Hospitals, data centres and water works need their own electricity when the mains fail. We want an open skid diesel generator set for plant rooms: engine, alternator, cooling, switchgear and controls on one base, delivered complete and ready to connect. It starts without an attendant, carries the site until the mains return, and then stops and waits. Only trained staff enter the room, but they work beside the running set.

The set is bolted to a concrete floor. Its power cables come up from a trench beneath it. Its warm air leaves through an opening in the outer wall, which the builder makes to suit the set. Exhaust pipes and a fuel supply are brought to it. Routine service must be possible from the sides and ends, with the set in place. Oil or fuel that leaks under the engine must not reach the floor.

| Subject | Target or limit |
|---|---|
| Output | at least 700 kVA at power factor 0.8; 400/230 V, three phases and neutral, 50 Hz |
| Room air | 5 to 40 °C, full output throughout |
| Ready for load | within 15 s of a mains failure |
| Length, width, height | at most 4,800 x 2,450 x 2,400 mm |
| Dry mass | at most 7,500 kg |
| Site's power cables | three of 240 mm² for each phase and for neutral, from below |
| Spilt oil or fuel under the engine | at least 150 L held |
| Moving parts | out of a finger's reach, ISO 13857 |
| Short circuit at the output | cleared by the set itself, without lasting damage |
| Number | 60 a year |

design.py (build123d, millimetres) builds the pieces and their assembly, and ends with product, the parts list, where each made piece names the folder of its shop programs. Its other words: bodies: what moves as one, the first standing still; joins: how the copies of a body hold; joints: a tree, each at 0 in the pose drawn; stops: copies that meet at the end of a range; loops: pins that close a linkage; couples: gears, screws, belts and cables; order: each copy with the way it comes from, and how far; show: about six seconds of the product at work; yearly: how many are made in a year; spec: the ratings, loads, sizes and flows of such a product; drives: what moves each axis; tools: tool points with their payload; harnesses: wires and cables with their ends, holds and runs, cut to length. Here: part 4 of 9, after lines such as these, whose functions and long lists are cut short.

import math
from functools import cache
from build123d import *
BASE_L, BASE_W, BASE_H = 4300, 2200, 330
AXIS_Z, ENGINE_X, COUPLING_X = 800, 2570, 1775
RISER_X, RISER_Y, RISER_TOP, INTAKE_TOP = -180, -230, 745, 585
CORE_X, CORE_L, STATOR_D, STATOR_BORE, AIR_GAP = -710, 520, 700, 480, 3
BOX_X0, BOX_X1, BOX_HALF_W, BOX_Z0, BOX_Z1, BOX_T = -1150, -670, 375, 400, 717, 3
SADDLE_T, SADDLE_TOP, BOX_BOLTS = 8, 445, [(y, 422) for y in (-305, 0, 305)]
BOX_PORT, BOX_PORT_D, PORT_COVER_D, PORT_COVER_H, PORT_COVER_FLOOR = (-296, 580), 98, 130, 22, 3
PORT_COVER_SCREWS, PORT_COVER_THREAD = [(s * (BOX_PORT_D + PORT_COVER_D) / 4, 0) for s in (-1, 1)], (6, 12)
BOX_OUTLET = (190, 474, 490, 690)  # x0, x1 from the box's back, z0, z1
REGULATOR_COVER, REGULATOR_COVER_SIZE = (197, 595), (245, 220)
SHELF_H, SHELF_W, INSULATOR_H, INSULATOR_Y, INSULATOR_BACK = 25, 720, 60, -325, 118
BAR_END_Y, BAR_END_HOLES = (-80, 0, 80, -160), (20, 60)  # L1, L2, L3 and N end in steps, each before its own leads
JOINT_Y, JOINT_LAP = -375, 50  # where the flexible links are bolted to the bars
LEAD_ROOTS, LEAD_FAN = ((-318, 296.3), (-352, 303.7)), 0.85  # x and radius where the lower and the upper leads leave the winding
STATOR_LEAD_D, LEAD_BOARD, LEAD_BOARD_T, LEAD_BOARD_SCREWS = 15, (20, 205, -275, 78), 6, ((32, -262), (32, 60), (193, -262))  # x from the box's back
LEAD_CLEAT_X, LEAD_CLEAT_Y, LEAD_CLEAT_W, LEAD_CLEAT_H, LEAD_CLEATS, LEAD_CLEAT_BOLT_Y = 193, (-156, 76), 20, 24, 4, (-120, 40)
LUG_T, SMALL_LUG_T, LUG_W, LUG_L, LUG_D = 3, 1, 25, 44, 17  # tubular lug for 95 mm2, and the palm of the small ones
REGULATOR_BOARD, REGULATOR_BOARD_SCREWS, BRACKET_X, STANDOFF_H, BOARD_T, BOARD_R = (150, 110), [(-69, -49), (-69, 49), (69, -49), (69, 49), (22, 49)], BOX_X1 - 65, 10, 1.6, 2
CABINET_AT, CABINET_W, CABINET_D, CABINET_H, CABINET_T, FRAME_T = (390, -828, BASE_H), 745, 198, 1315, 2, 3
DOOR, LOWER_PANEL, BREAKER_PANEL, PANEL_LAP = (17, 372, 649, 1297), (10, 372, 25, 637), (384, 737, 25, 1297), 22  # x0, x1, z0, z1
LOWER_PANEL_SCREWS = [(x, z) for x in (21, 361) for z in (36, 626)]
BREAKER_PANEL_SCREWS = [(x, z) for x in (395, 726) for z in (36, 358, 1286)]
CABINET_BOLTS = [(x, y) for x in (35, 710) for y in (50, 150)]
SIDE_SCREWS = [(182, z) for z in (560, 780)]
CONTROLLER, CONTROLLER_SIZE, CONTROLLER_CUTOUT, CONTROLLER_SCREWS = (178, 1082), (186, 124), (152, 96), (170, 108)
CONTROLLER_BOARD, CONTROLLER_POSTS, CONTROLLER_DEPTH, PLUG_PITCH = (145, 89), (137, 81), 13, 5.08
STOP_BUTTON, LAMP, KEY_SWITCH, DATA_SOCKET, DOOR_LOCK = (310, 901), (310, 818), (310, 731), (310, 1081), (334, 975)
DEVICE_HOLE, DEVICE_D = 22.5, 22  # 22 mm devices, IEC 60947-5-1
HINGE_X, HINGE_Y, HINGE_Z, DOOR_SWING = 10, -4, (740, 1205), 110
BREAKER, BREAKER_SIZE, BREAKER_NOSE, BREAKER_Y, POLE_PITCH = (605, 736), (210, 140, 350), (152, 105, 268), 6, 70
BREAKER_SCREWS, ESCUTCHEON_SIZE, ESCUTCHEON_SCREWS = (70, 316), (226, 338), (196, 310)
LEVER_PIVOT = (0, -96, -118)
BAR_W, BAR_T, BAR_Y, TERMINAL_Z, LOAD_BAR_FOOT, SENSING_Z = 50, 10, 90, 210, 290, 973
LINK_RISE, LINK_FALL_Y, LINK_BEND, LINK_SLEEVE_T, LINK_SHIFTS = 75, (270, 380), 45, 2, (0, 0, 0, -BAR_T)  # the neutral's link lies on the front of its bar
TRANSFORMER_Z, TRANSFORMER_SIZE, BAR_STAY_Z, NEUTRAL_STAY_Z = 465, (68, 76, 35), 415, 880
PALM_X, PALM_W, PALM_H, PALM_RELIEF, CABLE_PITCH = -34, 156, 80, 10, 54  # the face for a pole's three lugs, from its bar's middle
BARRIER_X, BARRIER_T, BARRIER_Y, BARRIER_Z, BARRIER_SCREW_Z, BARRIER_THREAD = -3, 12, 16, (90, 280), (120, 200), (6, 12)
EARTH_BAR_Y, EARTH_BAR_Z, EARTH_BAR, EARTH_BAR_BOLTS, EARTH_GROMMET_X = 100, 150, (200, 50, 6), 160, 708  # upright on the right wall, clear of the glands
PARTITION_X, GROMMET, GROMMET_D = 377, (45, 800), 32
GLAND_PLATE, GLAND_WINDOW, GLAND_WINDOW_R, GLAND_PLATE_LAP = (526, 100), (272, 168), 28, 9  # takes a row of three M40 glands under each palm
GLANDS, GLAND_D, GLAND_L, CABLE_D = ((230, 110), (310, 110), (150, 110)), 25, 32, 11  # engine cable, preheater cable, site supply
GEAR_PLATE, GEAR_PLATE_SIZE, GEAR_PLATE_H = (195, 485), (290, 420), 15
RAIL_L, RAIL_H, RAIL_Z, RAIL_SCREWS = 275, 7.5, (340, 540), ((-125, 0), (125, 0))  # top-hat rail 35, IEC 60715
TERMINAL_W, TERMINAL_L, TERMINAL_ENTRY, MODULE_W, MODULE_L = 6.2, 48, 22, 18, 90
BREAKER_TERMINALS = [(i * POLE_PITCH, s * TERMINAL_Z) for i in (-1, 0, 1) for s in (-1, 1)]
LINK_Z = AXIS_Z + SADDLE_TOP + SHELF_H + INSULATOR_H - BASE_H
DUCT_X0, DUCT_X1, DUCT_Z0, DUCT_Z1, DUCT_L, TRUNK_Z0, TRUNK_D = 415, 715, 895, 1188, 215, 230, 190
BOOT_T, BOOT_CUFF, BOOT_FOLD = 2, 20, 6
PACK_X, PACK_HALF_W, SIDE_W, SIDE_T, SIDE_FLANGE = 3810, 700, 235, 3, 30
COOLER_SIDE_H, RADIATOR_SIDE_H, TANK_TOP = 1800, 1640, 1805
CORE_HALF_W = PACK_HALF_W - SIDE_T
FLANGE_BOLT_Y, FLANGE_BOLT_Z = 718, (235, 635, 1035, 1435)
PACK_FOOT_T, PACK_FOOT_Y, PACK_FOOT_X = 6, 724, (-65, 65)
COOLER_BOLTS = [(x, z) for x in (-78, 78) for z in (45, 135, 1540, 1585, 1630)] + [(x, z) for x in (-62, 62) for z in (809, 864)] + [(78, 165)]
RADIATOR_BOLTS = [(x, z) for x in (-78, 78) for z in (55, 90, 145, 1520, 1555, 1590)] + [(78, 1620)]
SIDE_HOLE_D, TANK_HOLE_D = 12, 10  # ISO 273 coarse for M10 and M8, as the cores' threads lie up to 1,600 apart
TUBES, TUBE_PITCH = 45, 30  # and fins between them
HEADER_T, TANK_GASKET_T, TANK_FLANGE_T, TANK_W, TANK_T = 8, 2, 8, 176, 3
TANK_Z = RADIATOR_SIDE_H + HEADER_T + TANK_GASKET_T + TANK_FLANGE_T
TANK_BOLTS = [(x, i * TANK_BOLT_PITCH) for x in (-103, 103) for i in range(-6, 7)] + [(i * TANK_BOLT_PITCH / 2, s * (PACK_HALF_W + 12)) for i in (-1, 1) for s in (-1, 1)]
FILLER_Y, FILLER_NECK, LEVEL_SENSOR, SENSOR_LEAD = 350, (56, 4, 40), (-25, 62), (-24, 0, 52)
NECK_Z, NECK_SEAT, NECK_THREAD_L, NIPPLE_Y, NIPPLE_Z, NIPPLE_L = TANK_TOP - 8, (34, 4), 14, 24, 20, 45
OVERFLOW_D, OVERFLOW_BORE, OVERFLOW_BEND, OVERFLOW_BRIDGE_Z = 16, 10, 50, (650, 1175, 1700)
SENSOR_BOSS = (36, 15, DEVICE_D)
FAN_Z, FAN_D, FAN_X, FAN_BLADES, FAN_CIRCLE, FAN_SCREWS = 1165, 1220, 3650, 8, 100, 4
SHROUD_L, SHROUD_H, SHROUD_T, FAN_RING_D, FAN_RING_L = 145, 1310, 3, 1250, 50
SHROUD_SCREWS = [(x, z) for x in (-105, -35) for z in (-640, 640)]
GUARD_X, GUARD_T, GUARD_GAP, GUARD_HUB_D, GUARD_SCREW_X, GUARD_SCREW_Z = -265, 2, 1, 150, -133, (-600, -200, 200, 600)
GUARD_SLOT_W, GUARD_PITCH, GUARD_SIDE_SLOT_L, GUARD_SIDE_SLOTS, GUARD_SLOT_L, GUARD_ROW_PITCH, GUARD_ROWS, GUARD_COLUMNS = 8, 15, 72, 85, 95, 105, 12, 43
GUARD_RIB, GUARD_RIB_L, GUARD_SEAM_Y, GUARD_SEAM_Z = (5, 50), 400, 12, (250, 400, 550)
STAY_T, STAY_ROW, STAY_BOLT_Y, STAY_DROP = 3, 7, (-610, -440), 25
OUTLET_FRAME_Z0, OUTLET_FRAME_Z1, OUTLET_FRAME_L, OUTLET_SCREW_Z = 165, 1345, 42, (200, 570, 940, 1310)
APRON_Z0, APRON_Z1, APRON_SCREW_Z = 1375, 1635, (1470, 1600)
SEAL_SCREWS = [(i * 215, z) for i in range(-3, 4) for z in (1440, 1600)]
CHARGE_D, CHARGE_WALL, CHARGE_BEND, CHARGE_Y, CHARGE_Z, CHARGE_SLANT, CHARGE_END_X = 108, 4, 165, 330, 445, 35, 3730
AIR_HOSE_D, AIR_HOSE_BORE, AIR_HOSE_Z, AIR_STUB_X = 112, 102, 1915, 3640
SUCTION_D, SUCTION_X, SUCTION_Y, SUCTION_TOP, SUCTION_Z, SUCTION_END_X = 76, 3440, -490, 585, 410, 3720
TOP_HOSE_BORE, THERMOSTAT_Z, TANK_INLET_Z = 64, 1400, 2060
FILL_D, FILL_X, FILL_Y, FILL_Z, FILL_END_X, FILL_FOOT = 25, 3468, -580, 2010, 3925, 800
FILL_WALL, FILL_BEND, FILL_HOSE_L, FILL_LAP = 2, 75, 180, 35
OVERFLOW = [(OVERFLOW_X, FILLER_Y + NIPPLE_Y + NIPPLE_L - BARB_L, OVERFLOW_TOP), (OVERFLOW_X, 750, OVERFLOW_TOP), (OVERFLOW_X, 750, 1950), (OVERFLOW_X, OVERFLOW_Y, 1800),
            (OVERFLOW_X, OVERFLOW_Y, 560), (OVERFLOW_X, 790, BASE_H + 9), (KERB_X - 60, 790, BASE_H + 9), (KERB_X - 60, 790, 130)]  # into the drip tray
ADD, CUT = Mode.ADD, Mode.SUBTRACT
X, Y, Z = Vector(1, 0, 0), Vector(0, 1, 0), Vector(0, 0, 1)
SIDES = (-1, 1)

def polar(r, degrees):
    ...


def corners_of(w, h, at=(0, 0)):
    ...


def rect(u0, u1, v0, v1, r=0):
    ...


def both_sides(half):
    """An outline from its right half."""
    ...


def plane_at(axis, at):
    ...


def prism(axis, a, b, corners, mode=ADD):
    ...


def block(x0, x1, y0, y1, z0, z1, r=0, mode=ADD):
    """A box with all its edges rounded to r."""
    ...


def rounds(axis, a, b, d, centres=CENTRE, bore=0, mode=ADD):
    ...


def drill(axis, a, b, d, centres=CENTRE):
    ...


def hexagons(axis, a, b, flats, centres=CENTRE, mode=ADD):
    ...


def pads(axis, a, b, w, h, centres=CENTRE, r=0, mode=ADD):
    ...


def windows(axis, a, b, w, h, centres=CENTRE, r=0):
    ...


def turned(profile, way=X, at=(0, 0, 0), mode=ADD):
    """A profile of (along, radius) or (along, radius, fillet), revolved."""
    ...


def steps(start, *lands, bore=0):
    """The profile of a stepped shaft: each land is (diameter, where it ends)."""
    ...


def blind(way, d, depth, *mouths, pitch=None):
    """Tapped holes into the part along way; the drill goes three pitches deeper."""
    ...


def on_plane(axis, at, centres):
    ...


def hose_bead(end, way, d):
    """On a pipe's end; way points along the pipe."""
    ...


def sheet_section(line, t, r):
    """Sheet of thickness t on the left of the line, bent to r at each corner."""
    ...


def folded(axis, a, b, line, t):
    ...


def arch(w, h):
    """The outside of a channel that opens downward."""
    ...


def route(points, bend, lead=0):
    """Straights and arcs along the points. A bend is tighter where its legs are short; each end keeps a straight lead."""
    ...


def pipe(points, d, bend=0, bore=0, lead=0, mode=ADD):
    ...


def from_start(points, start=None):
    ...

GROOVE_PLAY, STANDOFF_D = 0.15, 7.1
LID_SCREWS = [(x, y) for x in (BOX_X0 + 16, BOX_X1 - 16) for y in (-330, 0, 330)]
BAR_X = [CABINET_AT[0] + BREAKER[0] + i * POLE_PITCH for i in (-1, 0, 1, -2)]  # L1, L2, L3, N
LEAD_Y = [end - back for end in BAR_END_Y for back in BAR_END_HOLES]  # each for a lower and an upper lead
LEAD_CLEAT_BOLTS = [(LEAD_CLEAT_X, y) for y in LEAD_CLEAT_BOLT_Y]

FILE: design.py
def make_saddle_side():
    with BuildPart() as part:
        pads("Y", 0, BOX_T, BOX_X1 - BOX_X0 - 2 * (BOX_T + SADDLE_T), SADDLE_TOP - 127, [(0, (SADDLE_TOP + 127) / 2)])
    return part.part


def make_terminal_shelf():
    with BuildPart() as part:
        folded("X", BOX_T, BOX_X1 - BOX_X0 - BOX_T, arch(SHELF_W, SHELF_H), 4)
        drill("Z", 0, SHELF_H, 10, [(x - COUPLING_X - BOX_X0, y) for x, end in zip(BAR_X, BAR_END_Y) for y in (INSULATOR_Y, end - INSULATOR_BACK)])
        prism("Z", 0, SHELF_H, rect(45, 175, -250, 150, 20), CUT)
        drill("Z", 0, SHELF_H, 6, LEAD_BOARD_SCREWS)
        drill("Z", 0, SHELF_H, 8, LEAD_CLEAT_BOLTS)
    return part.part

def make_lead_board():
    """Covers the shelf's opening. Each stator lead has a hole of its own, which braces it and keeps it off the steel."""
    with BuildPart() as part:
        prism("Z", 0, LEAD_BOARD_T, rect(*LEAD_BOARD, 5))
        drill("Z", 0, LEAD_BOARD_T, STATOR_LEAD_D + 0.2, [(CORE_X - BOX_X0 + x, y) for x, _ in LEAD_ROOTS for y in LEAD_Y])
        drill("Z", 0, LEAD_BOARD_T, 6.6, LEAD_BOARD_SCREWS)
        drill("Z", 0, LEAD_BOARD_T, 9, LEAD_CLEAT_BOLTS)
    return part.part


def lead_cleat_blank():
    block(-LEAD_CLEAT_W / 2, LEAD_CLEAT_W / 2, *LEAD_CLEAT_Y, 0, LEAD_CLEAT_H)
    drill("X", -LEAD_CLEAT_W, LEAD_CLEAT_W, STATOR_LEAD_D - 0.4, [(y, z) for y in LEAD_Y[:6] for z in (0, LEAD_CLEAT_H)])


def make_lead_cleat():
    """Stacked and bolted down, they squeeze the twelve phase leads in two rows."""
    with BuildPart() as part:
        lead_cleat_blank()
        drill("Z", 0, LEAD_CLEAT_H, 9, [(0, y) for y in LEAD_CLEAT_BOLT_Y])
    return part.part


def make_regulator_bracket():
    """Stands on the shelf behind the cover. Its origin is the middle of the board's place."""
    foot = SADDLE_TOP + SHELF_H - REGULATOR_COVER[1]
    with BuildPart() as part:
        folded("Y", -80, 80, [(0, 58), (0, foot), (35, foot)], 2)
        drill("X", -5, 5, STANDOFF_D, REGULATOR_BOARD_SCREWS)
    return part.part


def make_board(size, screws, d):
    with BuildPart() as part:
        pads("Z", 0, BOARD_T, *size, r=BOARD_R)
        drill("Z", 0, BOARD_T, d, screws)
    return part.part


@cache
def make_box_back():
    with BuildPart() as part:
        folded("Y", BOX_T - BOX_HALF_W, BOX_HALF_W - BOX_T, [(0, BOX_Z0), (0, BOX_Z1), (-28, BOX_Z1)], BOX_T)
        drill("X", -BOX_T, 0, 13.5, BOX_BOLTS)
        drill("Z", BOX_Z1 - BOX_T, BOX_Z1, 6, [(x - BOX_X1, y) for x, y in LID_SCREWS[3:]])
    return part.part


def regulator_cover_screws():
    return corners_of(REGULATOR_COVER_SIZE[0] - 24, REGULATOR_COVER_SIZE[1] - 24, REGULATOR_COVER)


def make_box_front():
    with BuildPart() as part:
        add(make_box_back())
        drill("X", -BOX_T, 0, BOX_PORT_D, [BOX_PORT])
        drill("X", -BOX_T, 0, 6.6, [(BOX_PORT[0] + y, BOX_PORT[1] + z) for y, z in PORT_COVER_SCREWS])
        windows("X", -BOX_T, 0, REGULATOR_COVER_SIZE[0] - 46, REGULATOR_COVER_SIZE[1] - 46, [REGULATOR_COVER], 8)
        drill("X", -BOX_T, 0, 6, regulator_cover_screws())
    return part.part


@cache
def make_box_side():
    with BuildPart() as part:
        block(0, BOX_X1 - BOX_X0, 0, BOX_T, BOX_Z0, BOX_Z1)
    return part.part


def make_box_outlet_side():
    with BuildPart() as part:
        add(make_box_side())
        prism("Y", 0, BOX_T, rect(*BOX_OUTLET, 8), CUT)
    return part.part


def make_box_lid():
    with BuildPart() as part:
        prism("Z", 0, BOX_T, rect(0, BOX_X1 - BOX_X0, -BOX_HALF_W, BOX_HALF_W, 4))
        drill("Z", 0, BOX_T, 6.6, [(x - BOX_X0, y) for x, y in LID_SCREWS])
    return part.part


def make_regulator_cover():
    with BuildPart() as part:
        pads("X", 0, BOX_T, *REGULATOR_COVER_SIZE, r=6)
        drill("X", 0, BOX_T, 6.6, corners_of(REGULATOR_COVER_SIZE[0] - 24, REGULATOR_COVER_SIZE[1] - 24))
    return part.part


def make_port_cover():
    """Shuts the spare cable port. Its screws are inside the box, under the screwed lid."""
    r, bore = PORT_COVER_D / 2, BOX_PORT_D / 2
    with BuildPart() as part:
        turned([(0, 0), (0, r), (PORT_COVER_H, r, 4), (PORT_COVER_H, bore), (PORT_COVER_FLOOR, bore), (PORT_COVER_FLOOR, 0)])
        blind(X, *PORT_COVER_THREAD, *on_plane("X", 0, PORT_COVER_SCREWS))
    return part.part


@cache
def make_insulator():
    with BuildPart() as part:
        turned([(-8, 0), (-8, 5), (0, 5), (0, 22), (12, 22), (18, 17), (42, 17), (48, 22), (INSULATOR_H, 22), (INSULATOR_H, 5), (INSULATOR_H - 18, 5), (INSULATOR_H - 18, 0)], Z)
    return part.part


def make_cable_lug(hole):
    """As crimped onto its lead. Its origin is the middle of the hole, under the palm."""
    d = LUG_D
    with BuildPart() as part:
        prism("Z", 0, LUG_T, [(-19, -LUG_W / 2, 4), (13, -LUG_W / 2, 12), (13, LUG_W / 2, 12), (-19, LUG_W / 2, 4)])
        rounds("X", -LUG_L, -14, d, [(0, d / 2 + 0.5)])
        prism("Y", -d, d, [(-14, LUG_T), (-14, d + 1), (-24, d + 1)], CUT)
        drill("Z", 0, LUG_T, hole)
    return part.part


# ================================================================ Cabinet

FRAME_Y = CABINET_T + FRAME_T
SIDE_X, BACK_Y = CABINET_W - CABINET_T, CABINET_D - CABINET_T
EARTH_BAR_FEET = [(EARTH_BAR_Y, EARTH_BAR_Z + i * EARTH_BAR_BOLTS / 2) for i in (-1, 0, 1)]
EARTH_GROMMETS = [(EARTH_GROMMET_X, z) for _, z in EARTH_BAR_FEET[:2]]
BARRIERS = [x - CABINET_AT[0] + BARRIER_X for x in sorted(BAR_X)[:-1]]
BARRIER_SCREWS = [(x, z) for x in BARRIERS for z in BARRIER_SCREW_Z]
LINE_TERMINAL_Z, LOAD_TERMINAL_Z = BREAKER[1] + TERMINAL_Z, BREAKER[1] - TERMINAL_Z
DUCT_END = Vector(*CABINET_AT) + Vector((DUCT_X0 + DUCT_X1) / 2, CABINET_D + DUCT_L, (DUCT_Z0 - CABINET_T + DUCT_Z1) / 2)


def make_cabinet_shell():
    with BuildPart() as part:
        folded("Z", 0, CABINET_H - CABINET_T, [(CABINET_W, FRAME_Y), (CABINET_W, CABINET_D), (0, CABINET_D), (0, FRAME_Y)], CABINET_T)
        prism("Y", CABINET_D - CABINET_T, CABINET_D, rect(DUCT_X0 + 4, DUCT_X1 - 4, LINK_Z - 45, DUCT_Z1 - 20, 8), CUT)
        drill("Y", CABINET_D - CABINET_T, CABINET_D, GLAND_D + 0.3, GLANDS)  # for M25 glands, EN 62444
        drill("Y", CABINET_D - CABINET_T, CABINET_D, GROMMET_D, EARTH_GROMMETS)
        drill("Y", BACK_Y, CABINET_D, 6.6, BARRIER_SCREWS)
        drill("X", CABINET_W - CABINET_T, CABINET_W, 6.6, SIDE_SCREWS)
    return part.part


def make_cabinet_frame():
    with BuildPart() as part:
        block(0, CABINET_W, CABINET_T, FRAME_Y, 0, CABINET_H - CABINET_T)
        for x0, x1, z0, z1 in (DOOR, LOWER_PANEL, BREAKER_PANEL):
            prism("Y", 0, FRAME_Y, rect(x0 + PANEL_LAP, x1 - PANEL_LAP, z0 + PANEL_LAP, z1 - PANEL_LAP, 5), CUT)
        drill("Y", 0, FRAME_Y, 6, LOWER_PANEL_SCREWS + BREAKER_PANEL_SCREWS)
    return part.part


def make_cabinet_roof():
    with BuildPart() as part:
        folded("X", 0, CABINET_W, [(CABINET_D, 0), (-3, 0), (-3, -14)], CABINET_T)
    return part.part


def make_cabinet_floor():
    with BuildPart() as part:
        prism("Z", 0, FRAME_T, rect(CABINET_T, CABINET_W - CABINET_T, FRAME_Y, CABINET_D - CABINET_T, 3))
        drill("Z", 0, FRAME_T, 11, CABINET_BOLTS)
        windows("Z", 0, FRAME_T, *GLAND_WINDOW, [GLAND_PLATE], GLAND_WINDOW_R)
        drill("Z", 0, FRAME_T, 6, corners_of(*GLAND_WINDOW, GLAND_PLATE))
    return part.part


def make_partition():
    """Keeps hands in the door's bay from the bars."""
    with BuildPart() as part:
        block(PARTITION_X, PARTITION_X + CABINET_T, FRAME_Y, CABINET_D - CABINET_T, FRAME_T, CABINET_H - CABINET_T)
        drill("X", PARTITION_X, PARTITION_X + CABINET_T, GROMMET_D, [GROMMET])
    return part.part


def make_grommet():
    r, t = GROMMET_D / 2, CABINET_T
    with BuildPart() as part:
        turned([(-1, r - 3), (-2, r - 2), (-2, r + 1.5), (0, r + 1.5), (0, r), (t, r), (t, r + 4), (t + 2, r + 3), (t + 2, r - 2), (t + 1, r - 3)])
    return part.part


def make_gland_plate():
    """Aluminium, so that no steel lies round a single phase; the installer drills it."""
    with BuildPart() as part:
        pads("Z", 0, 3, *(size + 2 * GLAND_PLATE_LAP for size in GLAND_WINDOW), r=5)
        drill("Z", 0, 3, 6.6, corners_of(*GLAND_WINDOW))
    return part.part


def make_cable_gland():
    with BuildPart() as part:
        turned([(-10, 0), (-10, GLAND_D / 2), (GLAND_L, GLAND_D / 2, 6), (GLAND_L, 0)], Z)
        hexagons("Z", 0, 5, 30)
        hexagons("Z", 11, 25, 30)
        drill("Z", -10, GLAND_L, CABLE_D)
    return part.part


def make_gland_nut():
    with BuildPart() as part:
        hexagons("Z", 0, 6, 32)
        drill("Z", 0, 6, GLAND_D)
    return part.part


def make_gear_plate():
    """Carries the rails behind the lower panel. Its origin is the middle of its face."""
    w, h = GEAR_PLATE_SIZE
    with BuildPart() as part:
        folded("Z", -h / 2, h / 2, [(-w / 2, GEAR_PLATE_H), (-w / 2, 0), (w / 2, 0), (w / 2, GEAR_PLATE_H)], CABINET_T)
        drill("Y", 0, CABINET_T, 4, [(x, z - GEAR_PLATE[1]) for x, _ in RAIL_SCREWS for z in RAIL_Z])
    return part.part


def make_rail():  # top-hat rail 35 x 7.5, IEC 60715
    with BuildPart() as part:
        prism("X", -RAIL_L / 2, RAIL_L / 2, both_sides([(13.5, 0), (13.5, RAIL_H - 1), (17.5, RAIL_H - 1), (17.5, RAIL_H), (12.5, RAIL_H), (12.5, 1)]))
        windows("Z", 0, 1, 15, 5.3, [(25 * i, 0) for i in range(-5, 6)], 2.5)
    return part.part


def on_rail(w, *shoulder):
    """A body with a foot for the top-hat rail 35, IEC 60715. Its origin is on the rail's face."""
    prism("X", -w / 2, w / 2, both_sides([(17.6, 0), (17.6, -1.2), (16.5, -1.2), (18, -5), (shoulder[0][0], -5), *shoulder]))


def make_terminal_block():
    end = TERMINAL_L / 2
    with BuildPart() as part:
        on_rail(TERMINAL_W, (end, 30), (14, 40))
        drill("Z", 30, 40, 4.5, [(0, s * 10) for s in SIDES])
        for s in SIDES:
            windows("Y", s * (end - 10), s * end, 4.6, 5, [(0, TERMINAL_ENTRY)])
    return part.part


def make_end_stop():
    with BuildPart() as part:
        on_rail(TERMINAL_W, (TERMINAL_L / 2, 34), (18, 42))
    return part.part


def poles_of(modules):
    return [(i - (modules - 1) / 2) * MODULE_W for i in range(modules)]


def make_modular_device(modules, front):
    """To DIN 43880, with a terminal above and below in each module. Its front has fuse carriers, a toggle, vents or a flag."""
    end, poles = MODULE_L / 2, poles_of(modules)
    with BuildPart() as part:
        on_rail(modules * MODULE_W, (end, 44), (22.5, 44), (22.5, 64))
        drill("Z", 34, 44, 7, [(x, s * 34) for x in poles for s in SIDES])
        for s in SIDES:
            windows("Y", s * (end - 12), s * end, 8, 8, [(x, TERMINAL_ENTRY) for x in poles])
        if front == "carriers":
            pads("Z", 64, 69, 14, 36, [(x, 0) for x in poles], 2)
        elif front == "toggle":
            block(poles[0] - 7, poles[-1] + 7, 0, 9, 60, 74, 2)
        else:
            windows("Z", 62, 64, 4, 32 if front == "vents" else 8, [(8 * i, 0) for i in (range(-3, 4) if front == "vents" else [0])])
    return part.part


def make_lower_panel():
    with BuildPart() as part:
        prism("Y", 0, CABINET_T, rect(*LOWER_PANEL, 3))
        drill("Y", 0, CABINET_T, 6.6, LOWER_PANEL_SCREWS)
    return part.part


def make_breaker_panel():
    with BuildPart() as part:
        prism("Y", 0, CABINET_T, rect(*BREAKER_PANEL, 3))
        drill("Y", 0, CABINET_T, 6.6, BREAKER_PANEL_SCREWS)
        windows("Y", 0, CABINET_T, BREAKER_NOSE[0] + 12, BREAKER_NOSE[2] + 12, [BREAKER], 4)
        drill("Y", 0, CABINET_T, 4, corners_of(*ESCUTCHEON_SCREWS, BREAKER))
    return part.part


def make_escutcheon():
    with BuildPart() as part:
        pads("Y", -3, 0, *ESCUTCHEON_SIZE, r=4)
        windows("Y", -3, 0, BREAKER_NOSE[0] + 2, BREAKER_NOSE[2] + 2, r=3)
        drill("Y", -3, 0, 4.5, corners_of(*ESCUTCHEON_SCREWS))
    return part.part


def make_door():
    with BuildPart() as part:
        prism("Y", 0, CABINET_T, rect(*DOOR, 3))
        drill("Y", 0, CABINET_T, DEVICE_HOLE, [STOP_BUTTON, LAMP, KEY_SWITCH, DATA_SOCKET, DOOR_LOCK])
        windows("Y", 0, CABINET_T, *CONTROLLER_CUTOUT, [CONTROLLER], 2)
        drill("Y", 0, CABINET_T, 4.5, corners_of(*CONTROLLER_SCREWS, CONTROLLER))
    return part.part


def make_hinge_frame_leaf():
    """Weld-on hinge with a stop: two knuckles, the pin and the back that the door's leaf meets."""
    with BuildPart() as part:
        turned(steps(-30, (10, -12), (5, 12), (10, 30)), Z)
        for s in SIDES:
            prism("Z", s * 12, s * 30, [(-9, CABINET_T - HINGE_Y), (3, CABINET_T - HINGE_Y), (3, 0), polar(4, -DOOR_SWING), polar(9, -DOOR_SWING), (-9, -5)])
        prism("Z", -12, 12, [polar(5.3, -DOOR_SWING), polar(9, -DOOR_SWING), (-9, -5), (-9, 0), (-7, -3.2)])
    return part.part


def make_hinge_door_leaf():
    with BuildPart() as part:
        rounds("Z", -11.9, 11.9, 10)
        block(0, 24, 0, -HINGE_Y, -11.9, 11.9)
        drill("Z", -12, 12, 5.1)
    return part.part


def panel_device(bezel, height, depth):
    """The body of a 22 mm device: z = 0 is the door's face, +z is toward the operator."""
    turned([(-depth, 0), (-depth, DEVICE_D / 2), (0, DEVICE_D / 2), (0, bezel / 2), (height, bezel / 2, height / 3), (height, 0)], Z)


def make_device_nut():
    with BuildPart() as part:
        hexagons("Z", 0, 5, 26)
        drill("Z", 0, 5, DEVICE_D)
    return part.part


def make_stop_body():
    with BuildPart() as part:
        panel_device(68, 2, 48)
        rounds("Z", 0, 18, 30)
        drill("Z", -10, 18, 16)
        drill("Z", -10, -2, 19)
    return part.part


def make_stop_head():
    with BuildPart() as part:
        turned([(-5, 0), (-5, 9.4), (-2, 9.4), (-2, 7.95), (23, 7.95), (23, 20), (42, 20, 9), (42, 0)], Z)
    return part.part


def make_key_switch_body():
    with BuildPart() as part:
        panel_device(68, 2, 48)
        rounds("Z", 0, 14, 30)
        drill("Z", -10, 14, 16)
        drill("Z", -10, -6, 19)
    return part.part


def make_switch_key():
    with BuildPart() as part:
        turned(steps(-10, (18.8, -6.1), (15.9, 15)), Z)
        prism("X", -1.2, 1.2, both_sides([(4, 15), (4, 20), (12, 24, 3), (12, 44, 8)]))
    return part.part


def make_lamp():
    with BuildPart() as part:
        panel_device(28, 10, 40)
    return part.part


def make_data_socket():
    with BuildPart() as part:
        panel_device(26, 3, 30)
        pads("Z", 0, 10, 40, 20, r=6)
    return part.part


def make_lock_body():
    with BuildPart() as part:
        panel_device(28, 4, 12)
        drill("Z", -12, 4, 12)
    return part.part


def make_lock_insert():
    with BuildPart() as part:
        turned(steps(-15, (18, -12), (11.9, 4), (16, 6)), Z)
        block(-2, 2, -7, 7, 6, 14)
        pads("Z", -16.8, -15, 8, 8)
        drill("Z", -17, -5, 6)
    return part.part


def make_lock_tongue():  # it lies behind the frame
    with BuildPart() as part:
        folded("Y", -9, 9, [(-10, -17), (13, -17), (24, -FRAME_Y - 2), (36, -FRAME_Y - 2)], 2)
        windows("Z", -17, -15, 8.1, 8.1)
    return part.part


CONTROLLER_DISPLAY = (-38, 18)
CONTROLLER_KEYS = [(x, 20) for x in (20, 40, 60)] + [(x, -24) for x in (-60, -36, -12, 20, 56)]
CONTROLLER_PROP = (6, -8)
CONTROLLER_PLUGS = {"engine": (9, (-36, -35)), "door": (8, (38, -35)), "service": (3, (56, -10)), "breaker": (6, (-53, -11)), "currents": (6, (-17, -11)), "volts": (7, (40, 35))}  # ways, middle
BAR_STAY = (30, CABINET_D - CABINET_T - BAR_Y - BAR_T - INSULATOR_H, 10)


def make_controller_case():
    w, h = CONTROLLER_CUTOUT
    with BuildPart() as part:
        pads("Y", -10, 0, *CONTROLLER_SIZE, r=6)
        fillet(part.faces().sort_by(Axis.Y)[0].edges(), 2)
        pads("Y", 0, CONTROLLER_DEPTH, w - 1, h - 1, r=3)
        windows("Y", -6, CONTROLLER_DEPTH, w - 6, h - 6, r=2)
        pads("Y", -6, 0, 10, 8.4, corners_of(CONTROLLER_POSTS[0] + 1, CONTROLLER_POSTS[1] + 1), 2)
        rounds("Y", -6, 0, 5, [CONTROLLER_PROP])
        windows("Y", -10, -6, 64, 30, [CONTROLLER_DISPLAY], 1)
        drill("Y", -10, -6, 12.5, CONTROLLER_KEYS)
        drill("Y", -8.5, 0, 2.7, corners_of(*CONTROLLER_SCREWS))
        drill("Y", -8, 0, 2.2, corners_of(*CONTROLLER_POSTS))
    return part.part


def make_controller_cover():
    """Its posts clamp the board to the case; the plugs pass through it."""
    w, h = CONTROLLER_CUTOUT
    with BuildPart() as part:
        pads("Y", CONTROLLER_DEPTH, CONTROLLER_DEPTH + 2, w - 1, h - 1, r=3)
        rounds("Y", BOARD_T, CONTROLLER_DEPTH, 7, [*corners_of(*CONTROLLER_POSTS), CONTROLLER_PROP])
        drill("Y", BOARD_T, CONTROLLER_DEPTH + 2, 3.3, corners_of(*CONTROLLER_POSTS))
        for ways, at in CONTROLLER_PLUGS.values():
            windows("Y", CONTROLLER_DEPTH, CONTROLLER_DEPTH + 2, ways * PLUG_PITCH + 4, 18, [at], 1)
    return part.part


def make_display():
    with BuildPart() as part:
        pads("Y", -9, -6, 63, 29, [CONTROLLER_DISPLAY])
        pads("Y", -6, 0, 68, 36, [CONTROLLER_DISPLAY])
    return part.part


def make_keypad():
    with BuildPart() as part:
        prism("Y", -6, -4.5, [(-69, -33, 3), (69, -33, 3), (69, 29, 3), (11, 29, 3), (11, -15, 3), (-69, -15, 3)])
        rounds("Y", -12, -6, 12, CONTROLLER_KEYS)
        drill("Y", -5.2, -4.5, 17, CONTROLLER_KEYS)  # leaves a thin web round each key
    return part.part


def make_breaker_rail():
    depth = CABINET_D - CABINET_T - BREAKER_Y - BREAKER_SIZE[1]
    with BuildPart() as part:
        folded("X", -100, 100, [(depth, 30), (0, 30), (0, -30), (depth, -30)], 4)
        drill("Y", 0, 4, 8, [(s * BREAKER_SCREWS[0] / 2, 0) for s in SIDES])
    return part.part


def make_breaker():
    """Moulded case with its motor operator in front. Its origin is in the panel's face."""
    (w, d, h), (nose_w, nose_d, nose_h) = BREAKER_SIZE, BREAKER_NOSE
    with BuildPart() as part:
        pads("Y", BREAKER_Y, BREAKER_Y + d, w, h, r=4)
        block(-nose_w / 2, nose_w / 2, -nose_d, BREAKER_Y + 10, -nose_h / 2, nose_h / 2, 6)
        windows("Y", -nose_d, 6 - nose_d, nose_w, 5, [(0, 48)])
        windows("Y", -nose_d, 18 - nose_d, 62, 150, [(0, -53)])
        windows("Y", -nose_d, 18 - nose_d, 96, 34, [(0, 12)])
        windows("Y", -nose_d, 3 - nose_d, 26, 14, [(-5, 85), (35, 85)])  # position and spring flags
        rounds("Y", -nose_d - 3, -nose_d, 18, [(53, -80), (53, -40)])  # off and on
        rounds("X", -31, 31, 6, [LEVER_PIVOT[1:]])
        pads("Y", BAR_Y + BAR_T, BAR_Y + BAR_T + 15, BAR_W, 2 * TERMINAL_Z + 40, [(i * POLE_PITCH, 0) for i in (-1, 0, 1)])
        drill("Y", BAR_Y, BAR_Y + 30, 12, BREAKER_TERMINALS)
        drill("Y", BREAKER_Y, BREAKER_Y + d, 9, corners_of(*BREAKER_SCREWS))
        drill("Y", BREAKER_Y, BREAKER_Y + d - 20, 16, corners_of(*BREAKER_SCREWS))
    return part.part


def make_charging_lever():
    with BuildPart() as part:
        rounds("X", -30.8, 30.8, 15)
        prism("Y", -7, 0, both_sides([(28, 0), (28, 118), (44, 118, 3), (44, 140, 3)]))
        block(-20, 20, 0, 9, 100, 112)
        drill("X", -31, 31, 6.1)
    return part.part


def make_flexible_link():
    """Copper braid with pressed ends. Its loop lets the alternator rock on its mounts while the cabinet stands still."""
    y, z, joint = BAR_Y + BAR_T / 2, LINK_Z + 1.5 * BAR_T, JOINT_Y - CABINET_AT[1]
    loop = [(0, y, z + LINK_RISE), (0, LINK_FALL_Y[0], z + LINK_RISE), (0, LINK_FALL_Y[1], z)]
    braid, sleeve = (LINE_TERMINAL_Z - JOINT_LAP / 2, joint + JOINT_LAP / 2, 0), (z + BAR_T, joint - JOINT_LAP + BAR_T, LINK_SLEEVE_T)
    with BuildPart() as part:
        for foot, end, t in (braid, sleeve):
            with BuildSketch(Plane((0, y, foot))) as section:
                Rectangle(BAR_W + 2 * t, BAR_T + 2 * t)
            sweep(section.sketch, route([(0, y, foot), *loop, (0, end, z)], LINK_BEND))
        drill("Y", BAR_Y, BAR_Y + BAR_T, 13.5, [(0, LINE_TERMINAL_Z)])
        drill("Y", BAR_Y, BAR_Y + BAR_T, 6, [(0, SENSING_Z)])
        drill("Z", z - BAR_T, z + BAR_T, 13.5, [(0, joint)])
    return part.part


def make_box_bar(number):
    """L1, L2, L3 or the star point, in the terminal box. Bar end 50: holes 13.5, 20 from the end, the next 40 on."""
    joint, end = JOINT_Y + LINK_SHIFTS[number - 1], BAR_END_Y[number - 1]
    with BuildPart() as part:
        block(-BAR_W / 2, BAR_W / 2, joint - JOINT_LAP / 2, end, 0, BAR_T)
        drill("Z", 0, BAR_T, 11, [(0, INSULATOR_Y), (0, end - INSULATOR_BACK)])
        drill("Z", 0, BAR_T, 13.5, [(0, joint), *((0, end - back) for back in BAR_END_HOLES)])
    return part.part


def outgoing_bar(terminals, stays):
    """Its foot is a bar end 50: holes 13.5, 20 from the end, the next 40 on."""
    block(-BAR_W / 2, BAR_W / 2, 0, BAR_T, 0, max(terminals) - LOAD_BAR_FOOT + JOINT_LAP / 2)
    drill("Y", 0, BAR_T, 13.5, [(0, z) for z in (*BAR_END_HOLES, *(z - LOAD_BAR_FOOT for z in terminals))])
    drill("Y", 0, BAR_T, 11, [(0, z - LOAD_BAR_FOOT) for z in stays])


def make_neutral_bar():
    with BuildPart() as part:
        outgoing_bar((LOAD_TERMINAL_Z, LINE_TERMINAL_Z), (BAR_STAY_Z, NEUTRAL_STAY_Z))
    return part.part


def make_load_bar():
    with BuildPart() as part:
        outgoing_bar([LOAD_TERMINAL_Z], [BAR_STAY_Z])
    return part.part


def make_cable_palm():
    """A second leaf on a load bar's front. Its foot is bent edgewise over a row of glands, and takes three lugs of 240 mm2 side by side."""
    middle, bend, inner = GLAND_PLATE[1] - BAR_Y + BAR_T, PALM_X + 2 * BAR_T, PALM_X + BAR_T
    front, foot = middle - PALM_W / 2, -PALM_RELIEF - PALM_H
    with BuildPart() as part:
        outgoing_bar([LOAD_TERMINAL_Z], [BAR_STAY_Z])
        block(-BAR_W, bend, 0, BAR_T, 0, PALM_H + PALM_RELIEF, mode=CUT)
        prism("Z", 0, PALM_H, sheet_section([(bend + 1, BAR_T), (PALM_X, BAR_T), (PALM_X, front)], BAR_T, BAR_T))
        prism("X", PALM_X, inner, [(front, 0), (front, foot, 5), (front + PALM_W, foot, 5), (front + PALM_W, -PALM_RELIEF, 5), (-BAR_T, -PALM_RELIEF), (-BAR_T, 0)])
        drill("X", PALM_X, inner, 13.5, [(middle + i * CABLE_PITCH, foot + z) for i in (-1, 0, 1) for z in BAR_END_HOLES])
    return part.part


def phase_barrier_blank():
    prism("X", -BARRIER_T / 2, BARRIER_T / 2, rect(BARRIER_Y, BACK_Y, *BARRIER_Z, 5))


def make_phase_barrier():
    """Stands between the lugs of two poles. It draws out to the front while the cables are bolted on."""
    with BuildPart() as part:
        phase_barrier_blank()
        blind(-Y, *BARRIER_THREAD, *((0, BACK_Y, z) for z in BARRIER_SCREW_Z))
    return part.part


def make_earth_bar():
    length, w, t = EARTH_BAR
    with BuildPart() as part:
        pads("Y", -t, 0, length, w)
        drill("Y", -t, 0, 13.5, [(i * EARTH_BAR_BOLTS / 4, 0) for i in range(-2, 3)])
    return part.part


def make_current_transformer():
    """Its window stands 0.5 off the two leaves, which its clamping pads grip."""
    w, depth, h = TRANSFORMER_SIZE
    with BuildPart() as part:
        block(-w / 2, w / 2, -depth / 2 - 10, depth / 2 - 10, -h / 2, h / 2, 3)
        windows("Z", -h, h, BAR_W + 1, 2 * BAR_T + 1, [(0, -BAR_T / 2)])
        pads("Z", -h / 2, h / 2 + 8, 20, 4, [(0, s * (BAR_T + 2) - BAR_T / 2) for s in SIDES])
        windows("Z", h / 2 - 10, h / 2, 6, 6, [(s * 6, -depth / 2) for s in SIDES])
    return part.part


def make_duct_half():
    """Two of them, welded along the top, cover the flexible links."""
    w, h = (DUCT_X1 - DUCT_X0) / 2, DUCT_Z1 - DUCT_Z0
    with BuildPart() as part:
        folded("Y", -DUCT_L / 2, DUCT_L / 2, [(w, 0), (w, h), (0, h)], CABINET_T)
    return part.part


def make_duct_floor(length):
    with BuildPart() as part:
        pads("Z", -CABINET_T, 0, DUCT_X1 - DUCT_X0, length, [(0, length / 2)])
    return part.part


def make_duct_boot():
    """Bellows from the duct, over which its cuff is stretched, to the rocking terminal box. Its origin is the middle of the duct's end."""
    w, h, gap = DUCT_X1 - DUCT_X0, DUCT_Z1 - DUCT_Z0 + CABINET_T, -BOX_HALF_W - DUCT_END.Y
    pitch = (gap - 2 * BOOT_T) / 4
    folds = [(-BOOT_CUFF, 0), (BOOT_T, 0), *((BOOT_T + i * pitch, BOOT_T + BOOT_FOLD * (i % 2)) for i in range(1, 5))]
    with BuildPart() as part:
        for wall, mode in ((BOOT_T, ADD), (0, CUT)):
            for y, inset in folds:
                with BuildSketch(plane_at("Y", y)):
                    Rectangle(w + 2 * (wall - inset), h + 2 * (wall - inset))
            loft(ruled=True, mode=mode)
        pads("Y", gap - BOOT_T, gap, w, h)
        prism("Y", gap - BOOT_T, gap, [(COUPLING_X + BOX_X0 + x - DUCT_END.X, AXIS_Z + z - DUCT_END.Z, r) for x, z, r in rect(*BOX_OUTLET, 8)], CUT)
    return part.part


def make_cable_trunk():
    with BuildPart() as part:
        folded("Z", 0, DUCT_Z0 - CABINET_T - TRUNK_Z0, arch(DUCT_X1 - DUCT_X0, TRUNK_D), CABINET_T)
    return part.part


# ================================================================ Cooling pack

TUBE_Y = [(i - (TUBES - 1) / 2) * TUBE_PITCH for i in range(TUBES)]
FAN_H = FAN_Z - BASE_H


def side_channel(height, web_holes, flange_z):
    """Its origin is on the deck, in the middle of the web's outside; the flanges point to -y."""
    w = SIDE_W / 2
    folded("Z", 0, height, [(w, -SIDE_FLANGE), (w, SIDE_T), (-w, SIDE_T), (-w, -SIDE_FLANGE)], SIDE_T)
    drill("Y", 0, SIDE_T, SIDE_HOLE_D, web_holes)
    drill("X", -w, w, 9, [(PACK_HALF_W - FLANGE_BOLT_Y, z) for z in flange_z])


def make_cooler_side():
    with BuildPart() as part:
        side_channel(COOLER_SIDE_H, COOLER_BOLTS, (*FLANGE_BOLT_Z, 1680, 1720, 1760))
    return part.part


def make_radiator_side():
    with BuildPart() as part:
        side_channel(RADIATOR_SIDE_H, RADIATOR_BOLTS, FLANGE_BOLT_Z)
        drill("X", -SIDE_W, SIDE_W, 6, [(PACK_HALF_W - FLANGE_BOLT_Y, z) for z in OUTLET_SCREW_Z + APRON_SCREW_Z])
    return part.part


def make_pack_foot():
    w = SIDE_W / 2 - SIDE_T
    with BuildPart() as part:
        prism("Z", 0, PACK_FOOT_T, rect(-w, w, -46, 0, 4))
        drill("Z", 0, PACK_FOOT_T, 13.5, [(x, PACK_HALF_W - PACK_FOOT_Y) for x in PACK_FOOT_X])
    return part.part


def make_charge_cooler():
    """Tubes between two tanks. Its origin is on the deck, under its middle."""
    x0, inlet_z, outlet_z = PACK_X + SIDE_W / 2, CHARGE_Z - BASE_H, AIR_HOSE_Z - BASE_H
    inlets, outlets = [(s * CHARGE_Y, inlet_z) for s in SIDES], [(s * RISER_Y, outlet_z) for s in SIDES]
    crossing = [(SUCTION_Y, SUCTION_Z - BASE_H)]
    with BuildPart() as part:
        for z0, z1 in ((20, 178), (1495, 1650)):
            prism("Y", -CORE_HALF_W, CORE_HALF_W, rect(-112, 112, z0, z1, 8))
            prism("Y", 25 - CORE_HALF_W, CORE_HALF_W - 25, rect(-107, 107, z0 + 5, z1 - 5), CUT)
        pads("Z", 178, 1495, 170, 20, [(0, s * (CORE_HALF_W - 10)) for s in SIDES])
        rounds("X", CHARGE_END_X + 10 - x0, -108, CHARGE_D, inlets)
        for y, z in inlets:
            hose_bead((CHARGE_END_X + 10 - x0, y, z), X, CHARGE_D)
        for y, z in outlets:
            hose_bead((AIR_STUB_X - x0, y, z), X, AIR_HOSE_BORE)
            turned([(AIR_STUB_X - x0, 0), (AIR_STUB_X - x0, AIR_HOSE_BORE / 2), (AIR_STUB_X + 75 - x0, AIR_HOSE_BORE / 2), (-108, 58), (-108, 0)], at=(0, y, z))
        rounds("X", -110, 110, SUCTION_D + 14, crossing)
        drill("X", -200, -100, CHARGE_D - 8, inlets)
        drill("X", -300, -100, AIR_HOSE_BORE - 8, outlets)
        drill("X", -112, 112, SUCTION_D + 6, crossing)
        for s in SIDES:
            drill("Y", s * (CORE_HALF_W - 19), s * CORE_HALF_W, 10, [(-s * x, z) for x, z in COOLER_BOLTS])
        pads("Z", 178, 1495, 120, 20, [(0, y) for y in TUBE_Y])
        windows("Z", 170, 1505, 114, 14, [(0, y) for y in TUBE_Y])
    return part.part

def make_radiator_core():
    """Bottom tank, tubes and header plate. Its origin is on the deck, under its middle."""
    stub, outlet, top = SUCTION_END_X + 10 - PACK_X - 1.5 * SIDE_W, [(SUCTION_Y, SUCTION_Z - BASE_H)], RADIATOR_SIDE_H
    with BuildPart() as part:
        prism("Y", -CORE_HALF_W, CORE_HALF_W, rect(-105, 105, 20, 130, 8))
        prism("Y", 25 - CORE_HALF_W, CORE_HALF_W - 25, rect(-102, 102, 23, 127, 5), CUT)
        pads("Z", 130, top, 200, 20, [(0, s * (CORE_HALF_W - 10)) for s in SIDES])
        pads("Z", top, top + HEADER_T, SIDE_W - 4, 2 * PACK_HALF_W + 50)
        rounds("X", stub, -103, SUCTION_D, outlet)
        hose_bead((stub, *outlet[0]), X, SUCTION_D)
        drill("X", stub, -100, SUCTION_D - 6, outlet)
        drill("Z", top, top + HEADER_T, 8, TANK_BOLTS)
        for s in SIDES:
            drill("Y", s * (CORE_HALF_W - 19), s * CORE_HALF_W, 10, [(-s * x, z) for x, z in RADIATOR_BOLTS])
        pads("Z", 130, top, 120, 20, [(-15, y) for y in TUBE_Y])
        windows("Z", 125, top + HEADER_T, 116, 16, [(-15, y) for y in TUBE_Y])
    return part.part


def make_tank_flange(t):
    with BuildPart() as part:
        pads("Z", 0, t, SIDE_W - 4, 2 * PACK_HALF_W + 50, r=3)
        windows("Z", 0, t, TANK_W - 16, 2 * PACK_HALF_W - 30, r=8)
        drill("Z", 0, t, TANK_HOLE_D, TANK_BOLTS)
    return part.part


def make_tank_shell():
    with BuildPart() as part:
        folded("Y", -CORE_HALF_W, CORE_HALF_W, arch(TANK_W, TANK_TOP - TANK_Z - 8), TANK_T)
        drill("X", -TANK_W, 0, TOP_HOSE_BORE - 2 * FILL_WALL, [(0, TANK_INLET_Z - BASE_H - TANK_Z)])
        drill("X", -TANK_W, 0, FILL_D - 2 * FILL_WALL, [(FILL_Y, FILL_Z - BASE_H - TANK_Z)])
        drill("Z", 50, TANK_TOP - TANK_Z, 48, [(0, FILLER_Y)])
    return part.part


@cache
def make_tank_end():
    with BuildPart() as part:
        prism("Y", 0, TANK_T, rect(4 - SIDE_W / 2, SIDE_W / 2 - 4, 0, TANK_TOP - TANK_Z, 3))
    return part.part


def make_tank_sensor_end():
    with BuildPart() as part:
        add(make_tank_end())
        drill("Y", 0, TANK_T, SENSOR_BOSS[0] + 0.2, [LEVEL_SENSOR])
    return part.part


def make_level_sensor():
    with BuildPart() as part:
        turned(steps(-45, (8, -14), (DEVICE_D, 0), (24, 38), (30, 85), (18, 105)), Z)
        hexagons("Z", 0, 12, 30)
        rounds("X", SENSOR_LEAD[0], 0, 14, [SENSOR_LEAD[1:]])
    return part.part


def filler_neck_blank():
    d, wall, h = FILLER_NECK
    rounds("Z", 0, h, d, bore=NECK_SEAT[0])
    drill("Z", NECK_SEAT[1], h, d - 2 * wall - 2)


def make_filler_neck():
    """The cap's valve shuts on the lower seat; what it lets past leaves by the nipple above."""
    d, wall, h = FILLER_NECK
    with BuildPart() as part:
        filler_neck_blank()
        drill("Z", h - NECK_THREAD_L, h, d - 2 * wall)
        drill("Y", 0, d, OVERFLOW_BORE, [(0, NIPPLE_Z)])
    return part.part


def make_overflow_nipple():
    with BuildPart() as part:
        turned([(0, 3.5), (0, OVERFLOW_BORE / 2), (NIPPLE_L - 6, OVERFLOW_BORE / 2), (NIPPLE_L - 5, OVERFLOW_BORE / 2 + 0.7), (NIPPLE_L, 4.5), (NIPPLE_L, 3.5)], Z)
    return part.part


def make_overflow_hose():
    with BuildPart() as part:
        pipe(from_start(OVERFLOW), OVERFLOW_D, OVERFLOW_BEND, OVERFLOW_BORE)
    return part.part


def make_pressure_cap():
    seat = NECK_SEAT[1] - FILLER_NECK[2]
    with BuildPart() as part:
        turned([(-12, 0), (-12, 24), (0, 24), (0, 36), (10, 36, 4), (10, 0)], Z)
        turned(steps(seat, (NECK_SEAT[0] + 8, seat + 3), (16, -12)), Z)  # the valve on its sprung stem
        pads("Z", 3, 8, 96, 20, r=8)
    return part.part


def make_shroud_side():
    """Pieces of the shroud and the guard have their origin on the fan's axis, in the pack's face."""
    with BuildPart() as part:
        folded("Z", -SHROUD_H / 2, SHROUD_H / 2, [(0, -PACK_HALF_W - SIDE_FLANGE), (0, -CORE_HALF_W), (-SHROUD_L, -CORE_HALF_W)], SHROUD_T)
        drill("X", -SHROUD_T, 0, 9, [(-FLANGE_BOLT_Y, z - FAN_H) for z in FLANGE_BOLT_Z])
        drill("Y", -PACK_HALF_W, -CORE_HALF_W, 9, SHROUD_SCREWS)
        drill("Y", -PACK_HALF_W, -CORE_HALF_W, 6, [(GUARD_SCREW_X, z) for z in GUARD_SCREW_Z])
    return part.part


def make_shroud_top():
    top = SHROUD_H / 2
    with BuildPart() as part:
        folded("X", -SHROUD_L, 0, [(CORE_HALF_W, top - 32), (CORE_HALF_W, top), (-CORE_HALF_W, top), (-CORE_HALF_W, top - 32)], SHROUD_T)
        drill("Y", -PACK_HALF_W, PACK_HALF_W, 9, SHROUD_SCREWS[1::2])
    return part.part


def make_shroud_face():
    with BuildPart() as part:
        pads("X", -SHROUD_T, 0, 2 * PACK_HALF_W, SHROUD_H, r=3)
        drill("X", -SHROUD_T, 0, FAN_RING_D)
    return part.part


def make_fan_ring():
    with BuildPart() as part:
        rounds("X", -FAN_RING_L, 0, FAN_RING_D + 2 * SHROUD_T, bore=FAN_RING_D)
    return part.part


GUARD_ROW_Z = [(i - (GUARD_ROWS - 1) / 2) * GUARD_ROW_PITCH for i in range(GUARD_ROWS)]
GUARD_FACE, STAY_BOLTS = GUARD_X - GUARD_T, [(y, GUARD_ROW_Z[STAY_ROW] + STAY_DROP) for y in STAY_BOLT_Y]


def make_guard_half():
    """Slots of 8 keep a finger 20 away, ISO 13857. The far half is the near one, upside down."""
    edge = 12
    side_slots = [(GUARD_X + edge + GUARD_SIDE_SLOT_L / 2, (i - GUARD_SIDE_SLOTS // 2) * GUARD_PITCH) for i in range(GUARD_SIDE_SLOTS)]
    field = [(2 * edge - PACK_HALF_W + i * GUARD_PITCH, z) for i in range(GUARD_COLUMNS) for z in GUARD_ROW_Z]
    slots = [(y, z) for y, z in field if math.hypot(y, abs(z) - GUARD_SLOT_L / 2) > GUARD_HUB_D / 2 + edge
             and not (z == GUARD_ROW_Z[STAY_ROW] and STAY_BOLT_Y[0] - 2 * edge < y < STAY_BOLT_Y[1] + 2 * edge)]
    with BuildPart() as part:
        folded("Z", -SHROUD_H / 2, SHROUD_H / 2, [(GUARD_SCREW_X + edge, -PACK_HALF_W), (GUARD_X, -PACK_HALF_W), (GUARD_X, -GUARD_GAP)], GUARD_T)
        drill("Y", -PACK_HALF_W - GUARD_T, -PACK_HALF_W, 6.6, [(GUARD_SCREW_X, z) for z in GUARD_SCREW_Z])
        drill("X", GUARD_FACE, GUARD_X, 6.6, STAY_BOLTS + [(-GUARD_SEAM_Y, -z) for z in GUARD_SEAM_Z])
        drill("X", GUARD_FACE, GUARD_X, GUARD_HUB_D)
        windows("Y", -PACK_HALF_W - 2 * GUARD_T, -CORE_HALF_W, GUARD_SIDE_SLOT_L, GUARD_SLOT_W, side_slots)
        windows("X", GUARD_FACE - GUARD_T, GUARD_X + GUARD_T, GUARD_SLOT_W, GUARD_SLOT_L, slots)
    return part.part


def make_guard_end():
    back, corner = -SHROUD_L - SHROUD_T - GUARD_GAP, 2 * GUARD_T
    with BuildPart() as part:
        prism("Z", -GUARD_T / 2, GUARD_T / 2, [(GUARD_X, -PACK_HALF_W, corner), (back, -PACK_HALF_W), (back, -GUARD_GAP), (GUARD_X, -GUARD_GAP)])
    return part.part


def make_guard_rib():
    """Welded behind the near half's edge; the far half is screwed to it."""
    with BuildPart() as part:
        pads("Z", -GUARD_RIB_L / 2, GUARD_RIB_L / 2, *GUARD_RIB, [(GUARD_RIB[0] / 2, 0)])
        drill("X", 0, GUARD_RIB[0], 6, [(GUARD_SEAM_Y, z - GUARD_SEAM_Z[1]) for z in GUARD_SEAM_Z])
    return part.part


def make_pipe_stay():
    """An angle on the guard, whose fork slides over the fill pipe as the guard goes on."""
    z, x, (y0, y1) = GUARD_ROW_Z[STAY_ROW], FILL_X - PACK_X, (STAY_BOLT_Y[0] - 25, STAY_BOLT_Y[1] + 25)
    with BuildPart() as part:
        folded("Y", y0, y1, [(x - FILL_D, z), (GUARD_FACE, z), (GUARD_FACE, z + STAY_DROP + 15)], STAY_T)
        prism("Z", z, z + STAY_T, [(x - FILL_D, FILL_Y + 12), (x + FILL_D, FILL_Y + 12), (GUARD_FACE - 22, FILL_Y + 40), (GUARD_FACE - 22, y1), (x - FILL_D, y1)], CUT)
        windows("Z", z, z + STAY_T, FILL_D + 0.4, 2 * FILL_D, [(x, FILL_Y + FILL_D / 2 - 0.2)], FILL_D / 2)
        drill("X", GUARD_FACE - STAY_T, GUARD_FACE, 6.6, STAY_BOLTS)
    return part.part


def make_outlet_post():
    """Upright of the air duct's flange. Its origin is on the pack's front face, at half its height."""
    half, mid = (OUTLET_FRAME_Z1 - OUTLET_FRAME_Z0) / 2, (OUTLET_FRAME_Z1 + OUTLET_FRAME_Z0) / 2
    edge = -PACK_HALF_W - SIDE_FLANGE - 3
    with BuildPart() as part:
        folded("Z", -half, half, [(0, edge + 45), (0, edge), (OUTLET_FRAME_L, edge)], 2)
        drill("X", 0, 2, 6.6, [(-FLANGE_BOLT_Y, z - mid) for z in OUTLET_SCREW_Z])
    return part.part


def make_outlet_rail():
    half, end = (OUTLET_FRAME_Z1 - OUTLET_FRAME_Z0) / 2, PACK_HALF_W + SIDE_FLANGE - 42
    with BuildPart() as part:
        folded("Y", -end, end, [(0, half), (0, half - 35), (OUTLET_FRAME_L, half - 35)], 2)
    return part.part


def make_apron():
    """Closes the face above the duct; its foot is a drip edge."""
    half = PACK_HALF_W + SIDE_FLANGE
    with BuildPart() as part:
        folded("Y", -half, half, [(0, APRON_Z1), (0, APRON_Z0), (65, APRON_Z0 - 6)], 3)
        drill("X", 0, 3, 6.6, [(s * FLANGE_BOLT_Y, z) for s in SIDES for z in APRON_SCREW_Z])
        drill("X", 0, 3, 6, SEAL_SCREWS)
    return part.part
